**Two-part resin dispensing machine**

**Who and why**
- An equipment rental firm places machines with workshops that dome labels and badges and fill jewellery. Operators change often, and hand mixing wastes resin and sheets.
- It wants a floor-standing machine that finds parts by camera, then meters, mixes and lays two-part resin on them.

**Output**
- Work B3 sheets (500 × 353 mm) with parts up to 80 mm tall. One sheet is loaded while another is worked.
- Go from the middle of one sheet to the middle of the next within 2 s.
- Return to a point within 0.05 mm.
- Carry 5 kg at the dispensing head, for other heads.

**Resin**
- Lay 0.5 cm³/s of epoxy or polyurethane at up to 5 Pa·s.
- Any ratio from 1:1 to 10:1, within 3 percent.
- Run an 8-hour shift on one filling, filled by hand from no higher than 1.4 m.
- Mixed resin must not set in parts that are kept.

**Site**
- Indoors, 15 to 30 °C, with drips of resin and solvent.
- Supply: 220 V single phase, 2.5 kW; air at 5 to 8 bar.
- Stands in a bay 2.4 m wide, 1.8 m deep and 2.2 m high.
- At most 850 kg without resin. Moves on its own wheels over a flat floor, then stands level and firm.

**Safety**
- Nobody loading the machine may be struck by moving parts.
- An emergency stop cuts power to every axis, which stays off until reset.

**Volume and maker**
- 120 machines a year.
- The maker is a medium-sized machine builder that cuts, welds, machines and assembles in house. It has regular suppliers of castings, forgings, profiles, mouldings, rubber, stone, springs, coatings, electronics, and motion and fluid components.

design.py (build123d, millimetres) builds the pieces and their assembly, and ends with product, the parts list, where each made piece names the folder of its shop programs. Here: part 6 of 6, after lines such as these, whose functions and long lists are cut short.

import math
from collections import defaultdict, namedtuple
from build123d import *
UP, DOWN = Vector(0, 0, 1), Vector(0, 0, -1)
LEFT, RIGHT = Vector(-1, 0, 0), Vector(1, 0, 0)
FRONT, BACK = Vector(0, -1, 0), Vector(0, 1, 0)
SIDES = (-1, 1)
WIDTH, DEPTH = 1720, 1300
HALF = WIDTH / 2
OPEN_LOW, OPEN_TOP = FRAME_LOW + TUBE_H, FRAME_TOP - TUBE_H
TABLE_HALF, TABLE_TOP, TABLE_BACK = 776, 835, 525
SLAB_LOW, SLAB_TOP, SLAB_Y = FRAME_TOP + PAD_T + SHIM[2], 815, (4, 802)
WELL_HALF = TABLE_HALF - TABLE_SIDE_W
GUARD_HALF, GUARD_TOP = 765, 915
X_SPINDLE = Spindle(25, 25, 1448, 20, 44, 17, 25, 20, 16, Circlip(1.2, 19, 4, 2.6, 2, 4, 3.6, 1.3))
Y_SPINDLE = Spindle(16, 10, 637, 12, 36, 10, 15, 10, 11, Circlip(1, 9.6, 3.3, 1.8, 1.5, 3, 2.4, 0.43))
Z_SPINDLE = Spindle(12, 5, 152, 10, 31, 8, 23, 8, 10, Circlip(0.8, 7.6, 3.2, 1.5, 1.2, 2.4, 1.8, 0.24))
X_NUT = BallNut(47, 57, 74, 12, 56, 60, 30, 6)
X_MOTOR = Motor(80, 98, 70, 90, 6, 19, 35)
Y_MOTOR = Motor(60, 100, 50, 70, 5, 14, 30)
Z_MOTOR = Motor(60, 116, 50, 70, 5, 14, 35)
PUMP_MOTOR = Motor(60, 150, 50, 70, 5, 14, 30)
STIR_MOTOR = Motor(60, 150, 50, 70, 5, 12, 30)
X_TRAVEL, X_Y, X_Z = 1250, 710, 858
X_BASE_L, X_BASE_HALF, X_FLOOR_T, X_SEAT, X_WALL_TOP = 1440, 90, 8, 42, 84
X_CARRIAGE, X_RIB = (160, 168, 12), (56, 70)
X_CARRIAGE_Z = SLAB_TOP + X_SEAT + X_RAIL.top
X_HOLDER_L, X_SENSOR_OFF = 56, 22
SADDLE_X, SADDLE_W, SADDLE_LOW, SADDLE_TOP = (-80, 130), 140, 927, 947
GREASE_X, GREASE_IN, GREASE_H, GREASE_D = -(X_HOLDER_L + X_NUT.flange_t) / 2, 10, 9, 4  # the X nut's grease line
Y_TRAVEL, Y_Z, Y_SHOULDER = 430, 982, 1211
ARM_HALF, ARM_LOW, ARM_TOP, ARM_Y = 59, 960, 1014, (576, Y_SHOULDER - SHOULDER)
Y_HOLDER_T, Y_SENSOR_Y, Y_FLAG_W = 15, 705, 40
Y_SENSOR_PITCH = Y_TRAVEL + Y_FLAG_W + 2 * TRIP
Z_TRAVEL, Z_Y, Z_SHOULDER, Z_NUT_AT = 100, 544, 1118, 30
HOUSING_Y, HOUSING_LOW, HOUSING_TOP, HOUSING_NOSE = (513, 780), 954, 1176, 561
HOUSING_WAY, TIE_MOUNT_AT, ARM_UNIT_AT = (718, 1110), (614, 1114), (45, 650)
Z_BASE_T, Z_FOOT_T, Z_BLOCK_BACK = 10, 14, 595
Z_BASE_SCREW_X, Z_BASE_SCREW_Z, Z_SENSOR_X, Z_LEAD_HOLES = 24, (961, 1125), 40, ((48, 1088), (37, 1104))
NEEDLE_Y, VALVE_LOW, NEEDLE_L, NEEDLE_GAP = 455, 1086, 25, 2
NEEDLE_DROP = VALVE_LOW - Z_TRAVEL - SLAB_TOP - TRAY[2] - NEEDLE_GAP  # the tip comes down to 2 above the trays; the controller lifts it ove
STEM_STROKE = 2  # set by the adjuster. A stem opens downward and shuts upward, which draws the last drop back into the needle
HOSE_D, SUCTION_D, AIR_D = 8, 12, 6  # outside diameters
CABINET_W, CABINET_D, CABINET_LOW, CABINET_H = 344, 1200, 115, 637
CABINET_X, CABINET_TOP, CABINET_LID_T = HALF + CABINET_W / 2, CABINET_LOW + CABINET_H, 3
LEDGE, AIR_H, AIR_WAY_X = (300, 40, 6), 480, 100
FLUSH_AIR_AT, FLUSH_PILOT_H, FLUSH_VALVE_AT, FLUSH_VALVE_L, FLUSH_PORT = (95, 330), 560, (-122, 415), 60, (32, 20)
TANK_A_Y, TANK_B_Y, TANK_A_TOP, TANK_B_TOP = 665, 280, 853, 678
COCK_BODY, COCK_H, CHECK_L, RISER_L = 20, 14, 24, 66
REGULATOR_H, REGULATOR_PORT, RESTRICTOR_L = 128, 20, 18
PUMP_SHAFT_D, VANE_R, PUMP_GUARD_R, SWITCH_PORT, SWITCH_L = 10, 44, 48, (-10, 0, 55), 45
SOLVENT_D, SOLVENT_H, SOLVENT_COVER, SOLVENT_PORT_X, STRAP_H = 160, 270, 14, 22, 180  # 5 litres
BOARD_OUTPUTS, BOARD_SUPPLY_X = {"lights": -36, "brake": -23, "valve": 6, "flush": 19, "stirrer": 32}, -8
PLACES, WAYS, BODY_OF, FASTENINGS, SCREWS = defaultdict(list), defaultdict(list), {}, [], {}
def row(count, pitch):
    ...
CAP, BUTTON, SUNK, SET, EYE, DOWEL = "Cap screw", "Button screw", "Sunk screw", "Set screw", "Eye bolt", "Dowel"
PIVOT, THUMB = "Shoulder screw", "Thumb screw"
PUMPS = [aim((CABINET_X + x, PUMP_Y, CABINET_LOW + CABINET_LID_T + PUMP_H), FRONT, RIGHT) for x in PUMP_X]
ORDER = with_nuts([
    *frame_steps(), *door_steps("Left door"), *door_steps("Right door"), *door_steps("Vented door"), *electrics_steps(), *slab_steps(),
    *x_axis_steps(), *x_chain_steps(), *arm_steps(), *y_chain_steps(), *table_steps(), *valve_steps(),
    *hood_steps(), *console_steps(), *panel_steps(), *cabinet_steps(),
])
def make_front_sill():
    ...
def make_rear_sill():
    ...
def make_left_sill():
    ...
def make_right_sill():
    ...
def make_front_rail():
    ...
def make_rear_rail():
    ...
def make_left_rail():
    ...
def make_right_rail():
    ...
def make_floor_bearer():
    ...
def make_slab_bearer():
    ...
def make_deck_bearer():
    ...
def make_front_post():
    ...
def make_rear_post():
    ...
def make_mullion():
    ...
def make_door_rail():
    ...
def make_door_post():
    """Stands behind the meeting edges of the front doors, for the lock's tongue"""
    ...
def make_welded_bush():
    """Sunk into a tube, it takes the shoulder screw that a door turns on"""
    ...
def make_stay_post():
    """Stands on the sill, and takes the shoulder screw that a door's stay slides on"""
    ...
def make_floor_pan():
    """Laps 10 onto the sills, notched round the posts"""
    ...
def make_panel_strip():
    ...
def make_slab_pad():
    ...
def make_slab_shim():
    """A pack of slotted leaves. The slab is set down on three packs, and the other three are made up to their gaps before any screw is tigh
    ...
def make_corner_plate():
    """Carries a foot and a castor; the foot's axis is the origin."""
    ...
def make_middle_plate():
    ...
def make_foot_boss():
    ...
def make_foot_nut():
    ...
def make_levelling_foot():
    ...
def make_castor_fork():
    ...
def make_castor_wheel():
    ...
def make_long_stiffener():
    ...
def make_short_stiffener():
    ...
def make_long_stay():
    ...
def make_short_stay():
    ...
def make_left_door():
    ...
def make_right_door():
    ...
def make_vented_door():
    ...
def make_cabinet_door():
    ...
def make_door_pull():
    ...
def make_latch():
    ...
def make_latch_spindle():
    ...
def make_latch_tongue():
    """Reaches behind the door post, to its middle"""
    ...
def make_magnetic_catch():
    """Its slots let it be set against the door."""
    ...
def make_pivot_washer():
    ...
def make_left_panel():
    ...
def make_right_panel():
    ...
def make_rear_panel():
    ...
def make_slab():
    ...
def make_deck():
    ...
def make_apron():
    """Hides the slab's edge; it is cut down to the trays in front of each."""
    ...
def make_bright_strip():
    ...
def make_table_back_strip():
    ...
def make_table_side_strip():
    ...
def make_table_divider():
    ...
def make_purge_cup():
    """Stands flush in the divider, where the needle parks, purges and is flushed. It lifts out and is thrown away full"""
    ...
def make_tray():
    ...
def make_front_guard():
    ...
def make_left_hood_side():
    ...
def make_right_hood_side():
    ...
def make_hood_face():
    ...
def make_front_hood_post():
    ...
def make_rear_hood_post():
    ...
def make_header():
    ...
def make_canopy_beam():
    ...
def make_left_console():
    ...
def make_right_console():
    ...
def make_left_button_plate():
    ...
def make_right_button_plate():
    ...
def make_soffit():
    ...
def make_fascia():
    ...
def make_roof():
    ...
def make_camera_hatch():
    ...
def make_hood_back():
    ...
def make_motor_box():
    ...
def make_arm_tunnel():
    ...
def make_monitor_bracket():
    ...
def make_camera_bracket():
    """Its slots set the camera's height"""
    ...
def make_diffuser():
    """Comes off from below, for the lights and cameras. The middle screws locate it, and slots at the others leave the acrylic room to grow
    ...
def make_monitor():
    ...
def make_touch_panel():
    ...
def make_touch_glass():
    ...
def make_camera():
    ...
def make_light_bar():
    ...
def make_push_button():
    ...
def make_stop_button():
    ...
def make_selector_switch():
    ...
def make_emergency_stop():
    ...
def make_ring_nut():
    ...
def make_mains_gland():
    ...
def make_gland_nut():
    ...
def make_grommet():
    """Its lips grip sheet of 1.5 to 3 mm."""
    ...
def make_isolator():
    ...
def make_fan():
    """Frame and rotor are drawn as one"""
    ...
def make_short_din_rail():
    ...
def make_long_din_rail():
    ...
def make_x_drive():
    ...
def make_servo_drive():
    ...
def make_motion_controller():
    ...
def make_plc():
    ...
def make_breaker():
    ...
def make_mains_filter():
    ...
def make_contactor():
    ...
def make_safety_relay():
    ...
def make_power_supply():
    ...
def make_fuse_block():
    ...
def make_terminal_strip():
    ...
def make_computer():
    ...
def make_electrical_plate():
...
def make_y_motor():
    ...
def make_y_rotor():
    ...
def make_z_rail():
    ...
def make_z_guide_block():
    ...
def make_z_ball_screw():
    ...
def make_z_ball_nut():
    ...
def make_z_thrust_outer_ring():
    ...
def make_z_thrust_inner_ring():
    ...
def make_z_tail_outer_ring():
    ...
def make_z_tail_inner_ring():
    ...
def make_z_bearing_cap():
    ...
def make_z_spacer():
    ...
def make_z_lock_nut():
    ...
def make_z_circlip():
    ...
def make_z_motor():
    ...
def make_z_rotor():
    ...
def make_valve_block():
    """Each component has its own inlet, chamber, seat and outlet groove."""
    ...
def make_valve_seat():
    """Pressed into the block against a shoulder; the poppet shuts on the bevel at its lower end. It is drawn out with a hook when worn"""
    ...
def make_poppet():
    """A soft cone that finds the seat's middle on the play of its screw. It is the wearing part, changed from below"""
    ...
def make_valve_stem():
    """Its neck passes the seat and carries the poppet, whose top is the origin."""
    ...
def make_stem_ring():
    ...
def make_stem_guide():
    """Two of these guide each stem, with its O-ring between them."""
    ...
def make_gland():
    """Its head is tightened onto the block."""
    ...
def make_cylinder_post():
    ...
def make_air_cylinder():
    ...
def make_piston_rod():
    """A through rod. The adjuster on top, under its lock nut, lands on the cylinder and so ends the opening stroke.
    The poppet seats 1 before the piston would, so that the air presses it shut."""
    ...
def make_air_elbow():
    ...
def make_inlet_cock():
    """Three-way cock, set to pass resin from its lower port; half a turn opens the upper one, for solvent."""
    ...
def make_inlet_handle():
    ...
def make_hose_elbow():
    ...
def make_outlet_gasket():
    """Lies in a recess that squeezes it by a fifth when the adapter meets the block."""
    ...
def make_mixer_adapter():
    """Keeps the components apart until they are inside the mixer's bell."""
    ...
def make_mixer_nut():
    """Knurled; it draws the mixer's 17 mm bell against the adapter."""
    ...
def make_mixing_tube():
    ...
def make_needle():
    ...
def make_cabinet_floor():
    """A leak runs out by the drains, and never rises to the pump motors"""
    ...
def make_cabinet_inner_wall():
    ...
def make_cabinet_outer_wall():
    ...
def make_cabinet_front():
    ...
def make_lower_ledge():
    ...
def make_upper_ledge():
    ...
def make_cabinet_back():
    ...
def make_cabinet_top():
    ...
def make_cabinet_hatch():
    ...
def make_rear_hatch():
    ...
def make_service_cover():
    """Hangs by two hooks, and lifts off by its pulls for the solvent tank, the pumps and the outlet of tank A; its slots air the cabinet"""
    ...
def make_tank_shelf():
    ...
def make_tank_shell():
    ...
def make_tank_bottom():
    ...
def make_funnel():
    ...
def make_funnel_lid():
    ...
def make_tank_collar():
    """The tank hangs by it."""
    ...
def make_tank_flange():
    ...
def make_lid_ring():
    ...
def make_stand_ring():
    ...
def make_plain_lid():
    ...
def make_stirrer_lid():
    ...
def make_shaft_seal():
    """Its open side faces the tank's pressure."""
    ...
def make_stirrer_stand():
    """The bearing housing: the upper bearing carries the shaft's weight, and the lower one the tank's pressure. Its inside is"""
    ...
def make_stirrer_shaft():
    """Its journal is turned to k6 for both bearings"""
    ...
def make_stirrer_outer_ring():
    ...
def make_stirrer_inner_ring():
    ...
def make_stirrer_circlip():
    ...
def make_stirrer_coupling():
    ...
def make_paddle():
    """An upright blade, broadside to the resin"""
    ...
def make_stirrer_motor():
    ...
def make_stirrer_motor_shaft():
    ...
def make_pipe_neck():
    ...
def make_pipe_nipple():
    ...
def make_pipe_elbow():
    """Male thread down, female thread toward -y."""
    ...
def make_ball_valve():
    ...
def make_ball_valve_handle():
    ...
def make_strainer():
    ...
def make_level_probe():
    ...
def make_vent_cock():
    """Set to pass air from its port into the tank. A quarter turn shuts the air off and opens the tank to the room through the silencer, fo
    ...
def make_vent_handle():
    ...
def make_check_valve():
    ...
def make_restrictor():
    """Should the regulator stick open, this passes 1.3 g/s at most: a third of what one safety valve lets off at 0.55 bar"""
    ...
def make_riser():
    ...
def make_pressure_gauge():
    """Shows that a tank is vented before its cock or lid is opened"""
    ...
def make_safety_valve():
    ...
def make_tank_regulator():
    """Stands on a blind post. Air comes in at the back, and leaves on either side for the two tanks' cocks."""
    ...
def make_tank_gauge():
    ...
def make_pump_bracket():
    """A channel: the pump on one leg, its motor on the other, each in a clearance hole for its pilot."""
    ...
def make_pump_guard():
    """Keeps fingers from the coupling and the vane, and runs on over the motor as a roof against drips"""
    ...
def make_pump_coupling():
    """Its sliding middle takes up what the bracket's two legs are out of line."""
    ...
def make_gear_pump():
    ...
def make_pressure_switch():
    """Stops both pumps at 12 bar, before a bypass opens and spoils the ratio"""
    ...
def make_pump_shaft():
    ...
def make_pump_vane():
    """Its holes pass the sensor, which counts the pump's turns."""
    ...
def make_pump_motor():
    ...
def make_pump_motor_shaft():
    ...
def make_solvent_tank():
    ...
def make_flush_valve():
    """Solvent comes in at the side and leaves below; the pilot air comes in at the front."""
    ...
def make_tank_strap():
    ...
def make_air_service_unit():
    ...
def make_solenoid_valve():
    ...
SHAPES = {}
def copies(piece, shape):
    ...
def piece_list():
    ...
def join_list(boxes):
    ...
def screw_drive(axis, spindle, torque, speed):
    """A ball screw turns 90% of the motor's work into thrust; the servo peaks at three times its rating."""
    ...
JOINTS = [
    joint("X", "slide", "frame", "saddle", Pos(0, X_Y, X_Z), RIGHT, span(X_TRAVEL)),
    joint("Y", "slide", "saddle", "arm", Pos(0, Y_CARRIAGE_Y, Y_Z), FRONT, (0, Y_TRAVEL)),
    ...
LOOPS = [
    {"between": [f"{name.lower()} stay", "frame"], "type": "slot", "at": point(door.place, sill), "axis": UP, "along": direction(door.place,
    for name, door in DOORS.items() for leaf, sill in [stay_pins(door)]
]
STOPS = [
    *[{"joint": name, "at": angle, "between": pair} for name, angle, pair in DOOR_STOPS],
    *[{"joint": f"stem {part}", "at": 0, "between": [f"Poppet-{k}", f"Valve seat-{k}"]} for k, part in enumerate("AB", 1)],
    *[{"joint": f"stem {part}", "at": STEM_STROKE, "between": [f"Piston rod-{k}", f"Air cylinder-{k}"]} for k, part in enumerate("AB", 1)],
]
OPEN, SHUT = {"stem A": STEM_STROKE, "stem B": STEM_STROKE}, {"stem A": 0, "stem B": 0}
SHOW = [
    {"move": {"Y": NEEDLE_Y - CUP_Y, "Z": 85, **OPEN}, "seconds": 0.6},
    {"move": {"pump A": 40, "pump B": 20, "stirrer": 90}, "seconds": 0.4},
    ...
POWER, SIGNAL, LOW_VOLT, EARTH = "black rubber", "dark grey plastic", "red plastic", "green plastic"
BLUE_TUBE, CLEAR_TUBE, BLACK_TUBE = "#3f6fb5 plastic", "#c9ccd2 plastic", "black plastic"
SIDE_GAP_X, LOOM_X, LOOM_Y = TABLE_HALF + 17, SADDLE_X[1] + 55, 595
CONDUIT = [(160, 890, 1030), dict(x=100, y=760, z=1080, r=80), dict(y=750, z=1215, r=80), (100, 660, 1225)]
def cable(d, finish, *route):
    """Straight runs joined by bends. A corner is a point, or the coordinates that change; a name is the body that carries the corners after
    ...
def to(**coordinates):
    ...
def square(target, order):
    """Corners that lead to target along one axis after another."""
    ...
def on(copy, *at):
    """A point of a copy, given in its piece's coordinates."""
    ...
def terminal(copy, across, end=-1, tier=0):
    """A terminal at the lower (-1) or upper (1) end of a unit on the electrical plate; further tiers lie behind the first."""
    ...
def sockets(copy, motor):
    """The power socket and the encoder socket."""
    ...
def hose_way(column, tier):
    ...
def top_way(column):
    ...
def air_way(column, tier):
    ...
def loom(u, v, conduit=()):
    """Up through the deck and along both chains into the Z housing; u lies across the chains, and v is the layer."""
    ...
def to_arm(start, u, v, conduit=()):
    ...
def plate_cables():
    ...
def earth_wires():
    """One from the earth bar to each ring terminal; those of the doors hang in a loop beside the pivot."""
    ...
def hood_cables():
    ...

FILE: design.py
def axis_cables():
    flank, behind_cover = -ARM_HALF - 9, HOUSING_Y[1] + 15
    box_ports = [on("Sensor box-1", 0, y, 24) for y in row(4, 16)]
    z_power, z_encoder = sockets("Z motor-1", Z_MOTOR)

    def into_z_motor(end):
        return [to(y=end.Y + 75), end + BACK * 25, end]

    return [
        *[cable(6, POWER, terminal("X drive-1", s * 8, 1), to(z=OPEN_TOP - 14 + 4 * s), to(x=4 * s - SIDE_GAP_X), to(y=X_Y + 85), to(z=end.Z - 25), to(y=X_Y + 4 * s), *square(end, "xz"))
          for s, end in zip(SIDES, sockets("X motor-1", X_MOTOR))],
        *[cable(3, SIGNAL, terminal("Motion controller-1", s * 60, 1), to(z=OPEN_TOP - 28), to(x=s * SIDE_GAP_X), to(y=X_Y + X_RIB[0] - 3),
                to(z=SLAB_TOP + X_WALL_TOP + 4.5), to(x=s * (X_BASE_L / 2 - 2.5)), to(y=X_Y + X_SENSOR_OFF + 13)) for s in SIDES],
        # The needle finders' leads: up beside the slab, and forward along the table's edge
        *[cable(3, SIGNAL, terminal("Motion controller-1", s * (40 - 20 * n), 1), to(z=OPEN_TOP - 32 + 6 * n), to(y=TABLE_BACK + 10 + 6 * n), to(x=s * SIDE_GAP_X),
                to(z=TABLE_TOP + 3 + 4 * n), to(x=s * (GUARD_HALF + 6)), to(y=end.Y), to(x=s * (WELL_HALF - 6)), end)
          for k, s in enumerate(SIDES) for n, end in enumerate((on(f"Slot sensor-{2 * k + 5}", 13, 0, 2), on(f"Slot sensor-{2 * k + 6}", 0, -7, 2)))],
        *[cable(6, POWER, *to_arm(terminal("Servo drive-1", v), -12.5, v), to(y=704), to(x=-52), to(y=830), (flank - 12, 900, ARM_TOP - 6 + v), to(y=1040),
                to(x=SADDLE_X[0] - 20, y=1090, z=Y_Z + 14 + v), to(y=1190, z=ARM_LOW + v, r=50), to(x=flank + 2, y=1285, z=Y_Z + 22, r=50), to(y=end.Y, z=Y_Z), end)
          for v, end in zip((-6, 6), sockets("Y motor-1", Y_MOTOR))],
        cable(6, POWER, *to_arm(terminal("Servo drive-2", 6), 0, 6), *into_z_motor(z_power)),
        cable(6, POWER, *to_arm(terminal("Servo drive-2", -6), 0, -6), *into_z_motor(z_encoder)),
        cable(4, POWER, *to_arm(terminal("Output board-1", BOARD_OUTPUTS["brake"]), 6, 0), *into_z_motor(z_power + RIGHT * 6)),
        cable(22, "grey plastic", "saddle", *CONDUIT),  # flexible conduit: keeps the sensors' cable away from the motors'
        cable(6, SIGNAL, *to_arm(terminal("Motion controller-1", 70), 12.5, -6, CONDUIT), to(y=720), *square(on("Sensor box-1", 0, 45, 11.5), "xy")),
        cable(4, POWER, *to_arm(terminal("Output board-1", BOARD_OUTPUTS["valve"]), -6, 0), to(y=735), *square(on("Solenoid valve-1", 60, 0, 0), "xy")),
        *[cable(3, POWER, "arm", start, to(z=start.Z + 22 + 5 * k), to(y=behind_cover + 5 * k), to(x=flank + 2), to(z=Y_Z + 20), to(y=Y_SENSOR_Y + k * Y_SENSOR_PITCH), to(z=Y_Z + 7))
          for k, start in enumerate(box_ports[:1:-1])],
        *[cable(3, POWER, "arm", port, to(z=z), to(y=ARM_Y[0] + 14), to(x=x), *end)
          for port, (x, z), end in zip(box_ports, Z_LEAD_HOLES, ([to(y=Z_Y + 5), to(z=HOUSING_LOW + Z_FOOT_T + 3)], [to(y=Z_Y + 7)]))],
        cable(GREASE_D, CLEAR_TUBE, "saddle", (GREASE_X, X_Y - SADDLE_W / 2 + GREASE_IN, SADDLE_LOW), to(z=X_CARRIAGE_Z + X_CARRIAGE[2] + 3), to(y=X_Y), to(z=X_Z + X_NUT.flat / 2)),
    ]


def cabinet_cables():
    def through(start, column, tier):
        return [start, *square(hose_way(column, tier), "zyx")]

    stirrer, probe_a, probe_b = sockets("Stirrer motor-1", STIR_MOTOR)[0], on("Level probe-1", 0, 0, 34), on("Level probe-2", 0, 0, 34)
    return [
        *[cable(6, POWER, *through(terminal(f"Servo drive-{k + 2}", 12 * n - 6), 2 * k + n - 4, 0), to(x=CABINET_X + side * (4 + 8 * n)), *square(end, "zyx"))
          for k, side in ((1, 1), (2, -1)) for n, end in enumerate(sockets(f"Pump motor-{k}", PUMP_MOTOR))],
        *[cable(2, finish, *through(terminal("PLC-1", 8 * k - 6 + s, tier=1), k - 2.5, s / 10 - 0.5), to(x=end.X), to(z=end.Z + 70), to(y=end.Y - 14), *square(end, "zy"))
          for k in (1, 2) for s, finish in zip(SIDES, (POWER, LOW_VOLT)) for end in [on(f"Pressure switch-{k}", 3 * s, 0, SWITCH_L)]],
        *[cable(3, SIGNAL, *through(terminal("PLC-1", 6 * k - 14), k - 3, -1), *square(end + LEFT * 40, "xzy"), end)
          for k in (1, 2) for end in [on(f"Slot sensor-{k + 8}", -13, 0, 2)]],
        cable(4, LOW_VOLT, *through(terminal("Output board-1", BOARD_OUTPUTS["stirrer"]), 0, -1), *square(stirrer, "xzy")),
        cable(4, SIGNAL, *through(terminal("PLC-1", 6), 1, -1), to(x=top_way(-1).X), to(z=probe_a.Z + 25), probe_a + UP * 25, probe_a),
        cable(4, SIGNAL, *through(terminal("PLC-1", 14), 2, 0), to(x=HALF + 25), to(z=probe_b.Z + 16), to(y=probe_b.Y + 70), *square(probe_b, "xyz")),
        cable(4, LOW_VOLT, *through(terminal("Output board-1", BOARD_OUTPUTS["flush"]), 2, -1), *square(air_way(-1, -1), "xz"), to(y=CABINET_D + 70),
              *square(on("Solenoid valve-2", 44, 0, 24), "xzy")),
    ]


def hoses():
    def to_valve(side, v, way_y, sag, end):
        """Out through the housing's oval, and in a slack loop to an elbow of the valve."""
        return [*loom(25 * side, v), to(y=way_y), to(z=HOUSING_WAY[1] - v), to(x=side * (86 + v)), to(y=640, z=sag, r=70), "head", end + BACK * 45, end]

    def air_outlet(tier):
        return on("Air service unit-1", 25, 8 * tier, 26)

    def air_line(tier):
        return [air_outlet(tier), to(x=CABINET_X - AIR_WAY_X), to(y=CABINET_D - 60)]

    def tank_air(k, out=0):
        return on(f"Check valve-{k}", 0, 0, CHECK_L + out)

    lines, (pump_a, pump_b), (reach, height) = [], (at.position for at in PUMPS), FLUSH_PORT
    for k, side in enumerate(SIDES, 1):
        outlet = on(f"Gear pump-{k}", -34, 0, 35)
        lines += [
            cable(HOSE_D, BLUE_TUBE, outlet, to(x=outlet.X - 27), to(z=outlet.Z + 110), *square(hose_way(2 * side, 1), "yzx"), to(x=HALF - 25),
                  *to_valve(side, 6, 745, 1066, on(f"Hose elbow-{2 * k}", 23, 0, 13))),
            cable(HOSE_D, CLEAR_TUBE, on("Flush valve-1", 0, -reach, height), *square(hose_way(side, 1), "zyx"), to(x=HALF - 25),
                  *to_valve(side, -6, 728, 1078, on(f"Hose elbow-{2 * k - 1}", 23, 0, 13))),
        ]
        for n in (0, 1):
            start, end = on("Solenoid valve-1", -22 * n, -6 * side, 18), on(f"Air elbow-{2 * k - 1 + n}", 15, 0, 11)
            lines.append(cable(4, CLEAR_TUBE, "arm", start, to(z=HOUSING_WAY[1] - 8 + 10 * n), to(y=695), to(x=side * 80), to(y=610, z=1092 + 8 * n, r=150),
                               "head", to(y=470, z=end.Z - 10), end + RIGHT * side * 30, end))
    head_air, air_inlet = on("Solenoid valve-1", 22, 0, 18), on("Air service unit-1", -25, 0, 26)
    for_b, for_a = (on("Tank regulator-1", s * REGULATOR_PORT, 0, REGULATOR_H) for s in SIDES)
    low_in, low_out = (on("Air service unit-2", s * 25, 0, 26) for s in SIDES)
    pilot_in, pilot_out = (on("Solenoid valve-2", s * 22, 0, 18) for s in SIDES)
    return lines + [
        cable(HOSE_D, BLUE_TUBE, (air_inlet.X + 50, DEPTH + 70, 4), *square(air_inlet, "yzx")),
        cable(SUCTION_D, CLEAR_TUBE, on("Strainer-2", 40, 0, -25), to(x=pump_a.X + 76), *square(on("Gear pump-1", 34, 0, 35), "yzx")),
        cable(SUCTION_D, CLEAR_TUBE, on("Strainer-1", 40, 0, -25), to(x=CABINET_X + 85), to(y=TANK_B_Y + 110), to(x=pump_b.X + 74, z=pump_b.Z), *square(on("Gear pump-2", 34, 0, 35), "yx")),
        cable(AIR_D, BLUE_TUBE, *air_line(-1), *square(hose_way(0, 1), "yzx"), to(x=HALF - 25), *loom(12.5, 6), to(y=760), head_air + Vector(0, 48, 30), *square(head_air, "yz")),
        # Each tank's air
        cable(AIR_D, BLUE_TUBE, *air_line(0), *square(top_way(-2), "yx"), *square(on("Restrictor-1", 0, 0, RESTRICTOR_L), "zxy")),
        cable(AIR_D, BLACK_TUBE, for_a, to(x=for_a.X + 14), for_a + Vector(70, 8, -22), for_a + Vector(112, -22, -48), tank_air(2, 30) + UP * 26, tank_air(2, 26), tank_air(2)),
        cable(AIR_D, BLACK_TUBE, for_b, to(x=HALF + 12), to(z=tank_air(3).Z), to(y=tank_air(3, 40).Y), *square(tank_air(3), "xy")),
        # The flush: air at 2 bar to the solvent, solvent to the valve, and the valve's pilot air
        cable(AIR_D, BLUE_TUBE, air_outlet(-2), to(x=low_in.X + 22), *square(low_in, "zx")),
        cable(AIR_D, BLUE_TUBE, low_out, to(x=low_out.X - 22), to(x=air_way(-3, 0).X, z=air_way(-3, 0).Z), to(y=tank_air(1).Y - 100), to(x=tank_air(1, 25).X),
              *square(tank_air(1), "zyx")),
        cable(HOSE_D, CLEAR_TUBE, on("Solvent tank-1", -SOLVENT_PORT_X, 0, SOLVENT_H + SOLVENT_COVER + 16), *square(on("Flush valve-1", reach, 0, height), "zyx")),
        cable(AIR_D, BLUE_TUBE, air_outlet(1), to(x=pilot_in.X), to(y=CABINET_D + 66), *square(pilot_in, "zy")),
        cable(4, BLUE_TUBE, pilot_out, to(y=CABINET_D + 50), to(z=air_way(-2, 1).Z), to(y=CABINET_D - FLUSH_VALVE_L - 25), *square(on("Flush valve-1", 0, 0, FLUSH_VALVE_L), "zy")),
    ]


RELIEF_BAR = 15
FLOWS = [
    {"of": "resin", "bar": RELIEF_BAR, "in": on(f"Hose elbow-{2 * k}", 20, 0, 13), "out": on("Needle-1", 0, 0, 2), "open": {stem: STEM_STROKE}, "shut": {stem: 0}, "bore": 1}
    for k, stem in enumerate(OPEN, 1)
]


if __name__ == "__main__":
    assembly = Compound(children=[
        *copies("Front sill", make_front_sill()),  # Front sill
        *copies("Front post", make_front_post()),  # Front post
        *copies("Left sill", make_left_sill()),  # Left sill
        *copies("Right sill", make_right_sill()),  # Right sill
        *copies("Rear post", make_rear_post()),  # Rear post
        *copies("Rear sill", make_rear_sill()),  # Rear sill
        *copies("Floor bearer", make_floor_bearer()),  # Floor bearer
        *copies("Mullion", make_mullion()),  # Mullion
        *copies("Floor pan", make_floor_pan()),  # Floor pan
        *copies("Panel strip", make_panel_strip()),  # Panel strip
        *copies("Door rail", make_door_rail()),  # Door rail
        *copies("Door post", make_door_post()),  # Door post
        *copies("Front rail", make_front_rail()),  # Front rail
        *copies("Rear rail", make_rear_rail()),  # Rear rail
        *copies("Left rail", make_left_rail()),  # Left rail
        *copies("Right rail", make_right_rail()),  # Right rail
        *copies("Slab bearer", make_slab_bearer()),  # Slab bearer
        *copies("Deck bearer", make_deck_bearer()),  # Deck bearer
        *copies("Slab pad", make_slab_pad()),  # Slab pad
        *copies("Corner plate", make_corner_plate()),  # Corner plate
        *copies("Middle plate", make_middle_plate()),  # Middle plate
        *copies("Foot boss", make_foot_boss()),  # Foot boss
        *copies("Stay post", make_stay_post()),  # Stay post
        *copies("Weld stud", make_weld_stud()),  # Weld stud
        *copies("Ring terminal", make_ring_terminal()),  # Ring terminal
        *copies("Flange nut", make_flange_nut()),  # Flange nut
        *copies("Foot nut", make_foot_nut()),  # Foot nut
        *copies("Levelling foot", make_levelling_foot()),  # Levelling foot
        *copies("Castor fork", make_castor_fork()),  # Castor fork
        *copies("Castor wheel", make_castor_wheel()),  # Castor wheel
        *copies("Long stiffener", make_long_stiffener()),  # Long stiffener
        *copies("Left door", make_left_door()),  # Left door
        *copies("Door pull", make_door_pull()),  # Door pull
        *copies("Magnetic catch", make_magnetic_catch()),  # Magnetic catch
        *copies("Long stay", make_long_stay()),  # Long stay
        *copies("Pivot washer", make_pivot_washer()),  # Pivot washer
        *copies("Right door", make_right_door()),  # Right door
        *copies("Latch", make_latch()),  # Latch
        *copies("Latch spindle", make_latch_spindle()),  # Latch spindle
        *copies("Latch tongue", make_latch_tongue()),  # Latch tongue
        *copies("Short stiffener", make_short_stiffener()),  # Short stiffener
        *copies("Vented door", make_vented_door()),  # Vented door
        *copies("Short stay", make_short_stay()),  # Short stay
        *copies("Electrical plate", make_electrical_plate()),  # Electrical plate
        *copies("Standoff", make_standoff()),  # Standoff
        *copies("Grommet", make_grommet()),  # Grommet
        *copies("Short DIN rail", make_short_din_rail()),  # Short DIN rail
        *copies("Long DIN rail", make_long_din_rail()),  # Long DIN rail
        *copies("X drive", make_x_drive()),  # X drive
        *copies("Servo drive", make_servo_drive()),  # Servo drive
        *copies("Motion controller", make_motion_controller()),  # Motion controller
        *copies("PLC", make_plc()),  # PLC
        *copies("Breaker", make_breaker()),  # Breaker
        *copies("Mains filter", make_mains_filter()),  # Mains filter
        *copies("Contactor", make_contactor()),  # Contactor
        *copies("Safety relay", make_safety_relay()),  # Safety relay
        *copies("Power supply", make_power_supply()),  # Power supply
        *copies("Fuse block", make_fuse_block()),  # Fuse block
        *copies("Terminal strip", make_terminal_strip()),  # Terminal strip
        *copies("Output board", make_output_board()),  # Output board
        *copies("Computer", make_computer()),  # Computer
        *copies("Deck", make_deck()),  # Deck
        *copies("Apron", make_apron()),  # Apron
        *copies("Bright strip", make_bright_strip()),  # Bright strip
        *copies("Slab shim", make_slab_shim()),  # Slab shim
        *copies("Slab", make_slab()),  # Slab
        *copies("X base", make_x_base()),  # X base
        *copies("X rail", make_x_rail()),  # X rail
        *copies("X guide block", make_x_guide_block()),  # X guide block
        *copies("X ball screw", make_x_ball_screw()),  # X ball screw
        *copies("X ball nut", make_x_ball_nut()),  # X ball nut
        *copies("X nut holder", make_x_nut_holder()),  # X nut holder
        *copies("X bearing block", make_x_bearing_block()),  # X bearing block
        *copies("Buffer", make_buffer()),  # Buffer
        *copies("Limit sensor", make_limit_sensor()),  # Limit sensor
        *copies("Slot sensor", make_slot_sensor()),  # Slot sensor
        *copies("X end block", make_x_end_block()),  # X end block
        *copies("X thrust outer ring", make_x_thrust_outer_ring()),  # X thrust outer ring
        *copies("X thrust inner ring", make_x_thrust_inner_ring()),  # X thrust inner ring
        *copies("X bearing cap", make_x_bearing_cap()),  # X bearing cap
        *copies("X spacer", make_x_spacer()),  # X spacer
        *copies("X lock nut", make_x_lock_nut()),  # X lock nut
        *copies("X tail outer ring", make_x_tail_outer_ring()),  # X tail outer ring
        *copies("X tail inner ring", make_x_tail_inner_ring()),  # X tail inner ring
        *copies("X circlip", make_x_circlip()),  # X circlip
        *copies("Large coupling", make_large_coupling()),  # Large coupling
        *copies("X motor mount", make_x_motor_mount()),  # X motor mount
        *copies("X motor", make_x_motor()),  # X motor
        *copies("X rotor", make_x_rotor()),  # X rotor
        *copies("X carriage", make_x_carriage()),  # X carriage
        *copies("X flag", make_x_flag()),  # X flag
        *copies("X cover", make_x_cover()),  # X cover
        *copies("Rear guard", make_rear_guard()),  # Rear guard
        *copies("Dowel", make_dowel()),  # Dowel
        *copies("Saddle", make_saddle()),  # Saddle
        *copies("Grease nipple", make_grease_nipple()),  # Grease nipple
        *copies("X chain lower run", make_x_chain_lower_run()),  # X chain lower run
        *copies("X chain bend", make_x_chain_bend()),  # X chain bend
        *copies("X chain upper run", make_x_chain_upper_run()),  # X chain upper run
        *copies("Chain bracket", make_chain_bracket()),  # Chain bracket
        *copies("Locking nut", make_locking_nut()),  # Locking nut
        *copies("Arm", make_arm()),  # Arm
        *copies("Y rail", make_y_rail()),  # Y rail
        *copies("Y guide block", make_y_guide_block()),  # Y guide block
        *copies("Y carriage", make_y_carriage()),  # Y carriage
        *copies("Y ball screw", make_y_ball_screw()),  # Y ball screw
        *copies("Y ball nut", make_y_ball_nut()),  # Y ball nut
        *copies("Y nut holder", make_y_nut_holder()),  # Y nut holder
        *copies("Small dowel", make_small_dowel()),  # Small dowel
        *copies("Small buffer", make_small_buffer()),  # Small buffer
        *copies("Y bearing block", make_y_bearing_block()),  # Y bearing block
        *copies("Y thrust outer ring", make_y_thrust_outer_ring()),  # Y thrust outer ring
        *copies("Y thrust inner ring", make_y_thrust_inner_ring()),  # Y thrust inner ring
        *copies("Y bearing cap", make_y_bearing_cap()),  # Y bearing cap
        *copies("Y spacer", make_y_spacer()),  # Y spacer
        *copies("Y lock nut", make_y_lock_nut()),  # Y lock nut
        *copies("Small coupling", make_small_coupling()),  # Small coupling
        *copies("Y motor mount", make_y_motor_mount()),  # Y motor mount
        *copies("Y motor", make_y_motor()),  # Y motor
        *copies("Y rotor", make_y_rotor()),  # Y rotor
        *copies("Arm end plate", make_arm_end_plate()),  # Arm end plate
        *copies("Y tail outer ring", make_y_tail_outer_ring()),  # Y tail outer ring
        *copies("Y tail inner ring", make_y_tail_inner_ring()),  # Y tail inner ring
        *copies("Y circlip", make_y_circlip()),  # Y circlip
        *copies("Drip tray", make_drip_tray()),  # Drip tray
        *copies("Solenoid valve", make_solenoid_valve()),  # Solenoid valve
        *copies("Sensor box", make_sensor_box()),  # Sensor box
        *copies("Z ball screw", make_z_ball_screw()),  # Z ball screw
        *copies("Z ball nut", make_z_ball_nut()),  # Z ball nut
        *copies("Z nut holder", make_z_nut_holder()),  # Z nut holder
        *copies("Stop pad", make_stop_pad()),  # Stop pad
        *copies("Z flag", make_z_flag()),  # Z flag
        *copies("Z bearing block", make_z_bearing_block()),  # Z bearing block
        *copies("Z thrust outer ring", make_z_thrust_outer_ring()),  # Z thrust outer ring
        *copies("Z thrust inner ring", make_z_thrust_inner_ring()),  # Z thrust inner ring
        *copies("Z bearing cap", make_z_bearing_cap()),  # Z bearing cap
        *copies("Z spacer", make_z_spacer()),  # Z spacer
        *copies("Z lock nut", make_z_lock_nut()),  # Z lock nut
        *copies("Z tail outer ring", make_z_tail_outer_ring()),  # Z tail outer ring
        *copies("Z tail inner ring", make_z_tail_inner_ring()),  # Z tail inner ring
        *copies("Z circlip", make_z_circlip()),  # Z circlip
        *copies("Z foot block", make_z_foot_block()),  # Z foot block
        *copies("Z motor plate", make_z_motor_plate()),  # Z motor plate
        *copies("Z motor", make_z_motor()),  # Z motor
        *copies("Z rotor", make_z_rotor()),  # Z rotor
        *copies("Screw key", make_screw_key()),  # Screw key
        *copies("Motor key", make_motor_key()),  # Motor key
        *copies("Screw pulley", make_screw_pulley()),  # Screw pulley
        *copies("Motor pulley", make_motor_pulley()),  # Motor pulley
        *copies("Z belt", make_z_belt()),  # Z belt
        *copies("Belt guard", make_belt_guard()),  # Belt guard
        *copies("Z plate", make_z_plate()),  # Z plate
        *copies("Z rail", make_z_rail()),  # Z rail
        *copies("Z guide block", make_z_guide_block()),  # Z guide block
        *copies("Z stop bar", make_z_stop_bar()),  # Z stop bar
        *copies("Z base", make_z_base()),  # Z base
        *copies("Z stop block", make_z_stop_block()),  # Z stop block
        *copies("Y flag", make_y_flag()),  # Y flag
        *copies("Z cover side", make_z_cover_side()),  # Z cover side
        *copies("Tie mount", make_tie_mount()),  # Tie mount
        *copies("Z cover lid", make_z_cover_lid()),  # Z cover lid

        *copies("Y chain lower run", make_y_chain_lower_run()),  # Y chain lower run
        *copies("Y chain bend", make_y_chain_bend()),  # Y chain bend
        *copies("Y chain upper run", make_y_chain_upper_run()),  # Y chain upper run
        *copies("Chain post", make_chain_post()),  # Chain post
        *copies("Table back strip", make_table_back_strip()),  # Table back strip
        *copies("Front guard", make_front_guard()),  # Front guard
        *copies("Table side strip", make_table_side_strip()),  # Table side strip
        *copies("Table divider", make_table_divider()),  # Table divider
        *copies("Purge cup", make_purge_cup()),  # Purge cup
        *copies("Tray", make_tray()),  # Tray
        *copies("Valve block", make_valve_block()),  # Valve block
        *copies("Valve seat", make_valve_seat()),  # Valve seat
        *copies("Stem guide", make_stem_guide()),  # Stem guide
        *copies("Stem ring", make_stem_ring()),  # Stem ring
        *copies("Gland", make_gland()),  # Gland
        *copies("Cylinder post", make_cylinder_post()),  # Cylinder post
        *copies("Air cylinder", make_air_cylinder()),  # Air cylinder
        *copies("Piston rod", make_piston_rod()),  # Piston rod
        *copies("Valve stem", make_valve_stem()),  # Valve stem
        *copies("Poppet", make_poppet()),  # Poppet
        *copies("Air elbow", make_air_elbow()),  # Air elbow
        *copies("Inlet cock", make_inlet_cock()),  # Inlet cock
        *copies("Inlet handle", make_inlet_handle()),  # Inlet handle
        *copies("Hose elbow", make_hose_elbow()),  # Hose elbow
        *copies("Outlet gasket", make_outlet_gasket()),  # Outlet gasket
        *copies("Mixer adapter", make_mixer_adapter()),  # Mixer adapter
        *copies("Mixing tube", make_mixing_tube()),  # Mixing tube
        *copies("Mixer nut", make_mixer_nut()),  # Mixer nut
        *copies("Needle", make_needle()),  # Needle
        *copies("Left hood side", make_left_hood_side()),  # Left hood side
        *copies("Hood face", make_hood_face()),  # Hood face
        *copies("Right hood side", make_right_hood_side()),  # Right hood side
        *copies("Front hood post", make_front_hood_post()),  # Front hood post
        *copies("Rear hood post", make_rear_hood_post()),  # Rear hood post
        *copies("Monitor bracket", make_monitor_bracket()),  # Monitor bracket
        *copies("Header", make_header()),  # Header
        *copies("Left console", make_left_console()),  # Left console
        *copies("Right console", make_right_console()),  # Right console
        *copies("Soffit", make_soffit()),  # Soffit
        *copies("Fascia", make_fascia()),  # Fascia
        *copies("Canopy beam", make_canopy_beam()),  # Canopy beam
        *copies("Motor box", make_motor_box()),  # Motor box
        *copies("Light bar", make_light_bar()),  # Light bar
        *copies("Camera bracket", make_camera_bracket()),  # Camera bracket
        *copies("Camera", make_camera()),  # Camera
        *copies("Diffuser", make_diffuser()),  # Diffuser
        *copies("Monitor", make_monitor()),  # Monitor
        *copies("Touch panel", make_touch_panel()),  # Touch panel
        *copies("Touch glass", make_touch_glass()),  # Touch glass
        *copies("Hood back", make_hood_back()),  # Hood back
        *copies("Arm tunnel", make_arm_tunnel()),  # Arm tunnel
        *copies("Roof", make_roof()),  # Roof
        *copies("Camera hatch", make_camera_hatch()),  # Camera hatch
        *copies("Left button plate", make_left_button_plate()),  # Left button plate
        *copies("Push button", make_push_button()),  # Push button
        *copies("Stop button", make_stop_button()),  # Stop button
        *copies("Ring nut", make_ring_nut()),  # Ring nut
        *copies("Right button plate", make_right_button_plate()),  # Right button plate
        *copies("Selector switch", make_selector_switch()),  # Selector switch
        *copies("Emergency stop", make_emergency_stop()),  # Emergency stop
        *copies("Left panel", make_left_panel()),  # Left panel
        *copies("Right panel", make_right_panel()),  # Right panel
        *copies("Rear panel", make_rear_panel()),  # Rear panel
        *copies("Fan", make_fan()),  # Fan
        *copies("Isolator", make_isolator()),  # Isolator
        *copies("Mains gland", make_mains_gland()),  # Mains gland
        *copies("Gland nut", make_gland_nut()),  # Gland nut
        *copies("Lid ring", make_lid_ring()),  # Lid ring
        *copies("Stirrer lid", make_stirrer_lid()),  # Stirrer lid
        *copies("Level probe", make_level_probe()),  # Level probe
        *copies("Vent cock", make_vent_cock()),  # Vent cock
        *copies("Vent handle", make_vent_handle()),  # Vent handle
        *copies("Check valve", make_check_valve()),  # Check valve
        *copies("Safety valve", make_safety_valve()),  # Safety valve
        *copies("Pipe nipple", make_pipe_nipple()),  # Pipe nipple
        *copies("Stand ring", make_stand_ring()),  # Stand ring
        *copies("Stirrer motor", make_stirrer_motor()),  # Stirrer motor
        *copies("Stirrer motor shaft", make_stirrer_motor_shaft()),  # Stirrer motor shaft
        *copies("Stirrer shaft", make_stirrer_shaft()),  # Stirrer shaft
        *copies("Stirrer stand", make_stirrer_stand()),  # Stirrer stand
        *copies("Stirrer outer ring", make_stirrer_outer_ring()),  # Stirrer outer ring
        *copies("Stirrer inner ring", make_stirrer_inner_ring()),  # Stirrer inner ring
        *copies("Stirrer circlip", make_stirrer_circlip()),  # Stirrer circlip
        *copies("Stirrer coupling", make_stirrer_coupling()),  # Stirrer coupling
        *copies("Shaft seal", make_shaft_seal()),  # Shaft seal
        *copies("Paddle", make_paddle()),  # Paddle
        *copies("Cabinet floor", make_cabinet_floor()),  # Cabinet floor
        *copies("Cabinet inner wall", make_cabinet_inner_wall()),  # Cabinet inner wall
        *copies("Tank shelf", make_tank_shelf()),  # Tank shelf
        *copies("Cabinet outer wall", make_cabinet_outer_wall()),  # Cabinet outer wall
        *copies("Cabinet front", make_cabinet_front()),  # Cabinet front
        *copies("Lower ledge", make_lower_ledge()),  # Lower ledge
        *copies("Upper ledge", make_upper_ledge()),  # Upper ledge
        *copies("Cabinet back", make_cabinet_back()),  # Cabinet back
        *copies("Pump bracket", make_pump_bracket()),  # Pump bracket
        *copies("Pump vane", make_pump_vane()),  # Pump vane
        *copies("Gear pump", make_gear_pump()),  # Gear pump
        *copies("Pump shaft", make_pump_shaft()),  # Pump shaft
        *copies("Pressure switch", make_pressure_switch()),  # Pressure switch
        *copies("Pump coupling", make_pump_coupling()),  # Pump coupling
        *copies("Pump motor", make_pump_motor()),  # Pump motor
        *copies("Pump motor shaft", make_pump_motor_shaft()),  # Pump motor shaft
        *copies("Pump guard", make_pump_guard()),  # Pump guard
        *copies("Flush valve", make_flush_valve()),  # Flush valve
        *copies("Solvent tank", make_solvent_tank()),  # Solvent tank
        *copies("Tank strap", make_tank_strap()),  # Tank strap
        *copies("Air service unit", make_air_service_unit()),  # Air service unit
        *copies("Tank shell", make_tank_shell()),  # Tank shell
        *copies("Tank collar", make_tank_collar()),  # Tank collar
        *copies("Tank flange", make_tank_flange()),  # Tank flange
        *copies("Tank bottom", make_tank_bottom()),  # Tank bottom
        *copies("Pipe neck", make_pipe_neck()),  # Pipe neck
        *copies("Ball valve", make_ball_valve()),  # Ball valve
        *copies("Ball valve handle", make_ball_valve_handle()),  # Ball valve handle
        *copies("Strainer", make_strainer()),  # Strainer
        *copies("Plain lid", make_plain_lid()),  # Plain lid
        *copies("Riser", make_riser()),  # Riser
        *copies("Cabinet door", make_cabinet_door()),  # Cabinet door
        *copies("Cabinet top", make_cabinet_top()),  # Cabinet top
        *copies("Cabinet hatch", make_cabinet_hatch()),  # Cabinet hatch
        *copies("Rear hatch", make_rear_hatch()),  # Rear hatch
        *copies("Tank regulator", make_tank_regulator()),  # Tank regulator
        *copies("Tank gauge", make_tank_gauge()),  # Tank gauge
        *copies("Restrictor", make_restrictor()),  # Restrictor
        *copies("Pressure gauge", make_pressure_gauge()),  # Pressure gauge
        *copies("Pipe elbow", make_pipe_elbow()),  # Pipe elbow
        *copies("Funnel", make_funnel()),  # Funnel
        *copies("Funnel lid", make_funnel_lid()),  # Funnel lid
        *copies("Service cover", make_service_cover()),  # Service cover
        *copies("Rivet nut M6", make_rivet_nut(6)),  # Rivet nut M6
        *copies("Welded bush", make_welded_bush()),  # Welded bush
        *copies("Rivet nut M4", make_rivet_nut(4)),  # Rivet nut M4
        *copies("Clinch nut M3", make_clinch_nut(3)),  # Clinch nut M3
        *copies("Clinch nut M5", make_clinch_nut(5)),  # Clinch nut M5
        *copies("Clinch nut M4", make_clinch_nut(4)),  # Clinch nut M4
        *copies("Button screw M3x5", make_screw(BUTTON, 3, 5)),  # Button screw M3x5
        *copies("Button screw M3x6", make_screw(BUTTON, 3, 6)),  # Button screw M3x6
        *copies("Button screw M3x8", make_screw(BUTTON, 3, 8)),  # Button screw M3x8
        *copies("Button screw M3x10", make_screw(BUTTON, 3, 10)),  # Button screw M3x10
        *copies("Button screw M4x6", make_screw(BUTTON, 4, 6)),  # Button screw M4x6
        *copies("Button screw M4x8", make_screw(BUTTON, 4, 8)),  # Button screw M4x8
        *copies("Button screw M4x10", make_screw(BUTTON, 4, 10)),  # Button screw M4x10
        *copies("Button screw M4x12", make_screw(BUTTON, 4, 12)),  # Button screw M4x12
        *copies("Button screw M4x14", make_screw(BUTTON, 4, 14)),  # Button screw M4x14
        *copies("Button screw M4x16", make_screw(BUTTON, 4, 16)),  # Button screw M4x16
        *copies("Button screw M4x35", make_screw(BUTTON, 4, 35)),  # Button screw M4x35
        *copies("Button screw M5x12", make_screw(BUTTON, 5, 12)),  # Button screw M5x12
        *copies("Button screw M5x20", make_screw(BUTTON, 5, 20)),  # Button screw M5x20
        *copies("Button screw M6x16", make_screw(BUTTON, 6, 16)),  # Button screw M6x16
        *copies("Button screw M6x20", make_screw(BUTTON, 6, 20)),  # Button screw M6x20
        *copies("Button screw M8x20", make_screw(BUTTON, 8, 20)),  # Button screw M8x20
        *copies("Cap screw M3x8", make_screw(CAP, 3, 8)),  # Cap screw M3x8
        *copies("Cap screw M3x12", make_screw(CAP, 3, 12)),  # Cap screw M3x12
        *copies("Cap screw M3x25", make_screw(CAP, 3, 25)),  # Cap screw M3x25
        *copies("Cap screw M3x70", make_screw(CAP, 3, 70)),  # Cap screw M3x70
        *copies("Cap screw M4x10", make_screw(CAP, 4, 10)),  # Cap screw M4x10
        *copies("Cap screw M4x12", make_screw(CAP, 4, 12)),  # Cap screw M4x12
        *copies("Cap screw M4x16", make_screw(CAP, 4, 16)),  # Cap screw M4x16
        *copies("Cap screw M4x18", make_screw(CAP, 4, 18)),  # Cap screw M4x18
        *copies("Cap screw M4x20", make_screw(CAP, 4, 20)),  # Cap screw M4x20
        *copies("Cap screw M4x25", make_screw(CAP, 4, 25)),  # Cap screw M4x25
        *copies("Cap screw M4x30", make_screw(CAP, 4, 30)),  # Cap screw M4x30
        *copies("Cap screw M5x10", make_screw(CAP, 5, 10)),  # Cap screw M5x10
        *copies("Cap screw M5x12", make_screw(CAP, 5, 12)),  # Cap screw M5x12
        *copies("Cap screw M5x14", make_screw(CAP, 5, 14)),  # Cap screw M5x14
        *copies("Cap screw M5x16", make_screw(CAP, 5, 16)),  # Cap screw M5x16
        *copies("Cap screw M5x18", make_screw(CAP, 5, 18)),  # Cap screw M5x18
        *copies("Cap screw M5x20", make_screw(CAP, 5, 20)),  # Cap screw M5x20
        *copies("Cap screw M5x25", make_screw(CAP, 5, 25)),  # Cap screw M5x25
        *copies("Cap screw M5x40", make_screw(CAP, 5, 40)),  # Cap screw M5x40
        *copies("Cap screw M5x60", make_screw(CAP, 5, 60)),  # Cap screw M5x60
        *copies("Cap screw M5x85", make_screw(CAP, 5, 85)),  # Cap screw M5x85
        *copies("Cap screw M6x10", make_screw(CAP, 6, 10)),  # Cap screw M6x10
        *copies("Cap screw M6x16", make_screw(CAP, 6, 16)),  # Cap screw M6x16
        *copies("Cap screw M6x20", make_screw(CAP, 6, 20)),  # Cap screw M6x20
        *copies("Cap screw M6x22", make_screw(CAP, 6, 22)),  # Cap screw M6x22
        *copies("Cap screw M6x25", make_screw(CAP, 6, 25)),  # Cap screw M6x25
        *copies("Cap screw M6x35", make_screw(CAP, 6, 35)),  # Cap screw M6x35
        *copies("Cap screw M6x100", make_screw(CAP, 6, 100)),  # Cap screw M6x100
        *copies("Cap screw M8x14", make_screw(CAP, 8, 14)),  # Cap screw M8x14
        *copies("Cap screw M8x30", make_screw(CAP, 8, 30)),  # Cap screw M8x30
        *copies("Eye bolt M10x20", make_screw(EYE, 10, 20)),  # Eye bolt M10x20
        *copies("Set screw M4x4", make_screw(SET, 4, 4)),  # Set screw M4x4
        *copies("Set screw M4x6", make_screw(SET, 4, 6)),  # Set screw M4x6
        *copies("Shoulder screw M5x14", make_screw(PIVOT, 5, 14)),  # Shoulder screw M5x14
        *copies("Sunk screw M6x16", make_screw(SUNK, 6, 16)),  # Sunk screw M6x16
        *copies("Sunk screw M6x30", make_screw(SUNK, 6, 30)),  # Sunk screw M6x30
        *copies("Thumb screw M4x8", make_screw(THUMB, 4, 8)),  # Thumb screw M4x8
    ])

    BOXES = {f"{piece}-{k + 1}": (place * SHAPES[piece]).bounding_box(optimal=False) for piece in SHAPES for k, place in enumerate(PLACES[piece])}

    product = {
        "name": "Vision dispensing robot for two-part resin",
        "yearly": 120,
        "pieces": piece_list(),
        "bodies": {"frame": [], **{body: [copy for copy in BODY_OF if BODY_OF[copy] == body] for body in BODY_OF.values()}},
        "joins": join_list(BOXES),
        "joints": JOINTS,  # castors, feet, buttons and the isolator have none
        "loops": LOOPS,
        "stops": STOPS,
        "couples": [
            {"follows": "X screw", "drive": "X", "ratio": -360 / X_SPINDLE.lead, "between": ["X ball screw-1", "X ball nut-1"], "unit": True},
            {"follows": "Y screw", "drive": "Y", "ratio": 360 / Y_SPINDLE.lead, "between": ["Y ball screw-1", "Y ball nut-1"], "unit": True},
            {"follows": "Z screw", "drive": "Z", "ratio": -360 / Z_SPINDLE.lead, "between": ["Z ball screw-1", "Z ball nut-1"], "unit": True},
            {"follows": "Z rotor", "drive": "Z screw", "between": ["Motor pulley-1", "Screw pulley-1"], "belt": "Z belt-1"},
            *[{"follows": f"{axis} chain", "drive": axis, "ratio": 0.5, "cable": True} for axis in "XY"],  # moved by the chain's own links
        ],
        "drives": [
            screw_drive("X", X_SPINDLE, 2.39, 500),
            screw_drive("Y", Y_SPINDLE, 1.27, 500),
            {**screw_drive("Z", Z_SPINDLE, 0.64 * 0.95, 250), "brake": True},  # the belt passes 95% of the torque
            *[{"joint": f"pump {part}", "by": [f"Pump motor-{k}", f"Pump motor shaft-{k}"], "rated": 5, "peak": 12, "speed": 900} for k, part in enumerate("AB", 1)],
            *[{"joint": f"stem {part}", "by": [f"Air cylinder-{k}", f"Piston rod-{k}"], "rated": 75, "peak": 90, "speed": 100} for k, part in enumerate("AB", 1)],
            {"joint": "stirrer", "by": ["Stirrer motor-1", "Stirrer motor shaft-1"], "rated": 2, "peak": 4, "speed": 360},
        ],
        "tools": [{"on": "Z plate-1", "at": [0, NEEDLE_Y, VALVE_LOW - NEEDLE_DROP], "payload_kg": 5}],
        # Rails
        #   220 V 16 A   cord 3 x 2.5 mm2, isolator, breaker, filter, terminal strip with earth bar: computer 1 A, monitor 0.2 A, supply 2 A
        #   220 V 12 A   behind two contactors in series, 1.5 mm2: the five servo drives. The safety relay drops both when either stop button opens
        #   earth        2.5 mm2 from the earth bar to each of: plate, frame, three doors, three panels, hood, side cabinet, solvent tank, X axis
        #   24 V 14 A    power supply and fuse block: safety relay and all behind it (8 A), PLC and touch panel (3 A), controller (2 A), fans (1 A)
        #   24 V 5 A     behind the safety relay: the output board, so that a stop also sets the Z brake and shuts the valve
        #   air 6 bar    service unit: head solenoid, flush solenoid, a second unit for the solvent (2 bar), and through the restrictor the tank regulator (0.3 bar)
        # A stop latches: the safety relay closes again only when the reset button is pressed and let go with both contactors open.
        # PLC and controller clear their outputs when it drops, and move nothing until a start button is pressed.
        # Loads and inputs
        #   X motor and encoder, 14 A peak          X drive; 4 x 1.5 mm2 and an encoder cable, up beside the slab
        #   Y motor and encoder, 8.4 A peak         servo drive 1; 4 x 0.75 mm2 and an encoder cable, through both chains and back along the arm
        #   Z motor and encoder, 4.8 A peak         servo drive 2; the same cables, through both chains
        #   pump motors and encoders, 4.8 A peak    servo drives 3 and 4, pulsed by the PLC; the same cables, through the hose way
        #   Z brake 0.3 A                           output board, on the Z drive's own signal, given once it has torque; 2 x 0.5 mm2, through both chains
        #   head solenoid 0.13 A                    output board; 2 x 0.5 mm2, through both chains
        #   flush solenoid 0.13 A, stirrer 1.1 A    output board; 2 x 0.5 mm2 each, through the hose way
        #   three light bars 2.3 A                  output board; 2 x 0.75 mm2, up the riser
        #   X limit sensors                         motion controller; their own leads
        #   Y limit sensors, Z home and lower limit motion controller; sensor box, and one cable through both chains
        #   needle finders                          motion controller; their own leads, along the table's edges
        #   pump sensors, level probes, buttons     PLC; their own leads
        #   pressure switches                       PLC, which stops both pumps and warns; their own leads
        #   stop button, emergency stop             safety relay; two channels each
        #   reset button, rearmost on the right     safety relay
        #   contactor coils and mirror contacts     safety relay; 4 x 0.5 mm2 each
        #   safe torque off of the five drives      safety relay; two channels, looped from drive to drive
        #   stop inputs of PLC and controller       safety relay; 2 x 0.5 mm2 each
        #   cameras, monitor                        computer; USB 3 and video, up the riser
        #   touch panel                             PLC; 24 V and RS-485 in one cable, up the riser
        #   fans                                    fuse block
        "cables": [*plate_cables(), *hood_cables(), *axis_cables(), *cabinet_cables(), *hoses(), *earth_wires()],
        "order": ORDER,
        "show": SHOW,
        "spec": {
            "grams": 690000,
            "size": [2140, None, 1960], "volts": 220, "watts": 2500, "flows": FLOWS,
            "loads": [{"in": "Valve block-1", "bar": RELIEF_BAR}, *[{"in": f"Tank shell-{k}", "bar": 0.5} for k in (1, 2)]],
        },
    }
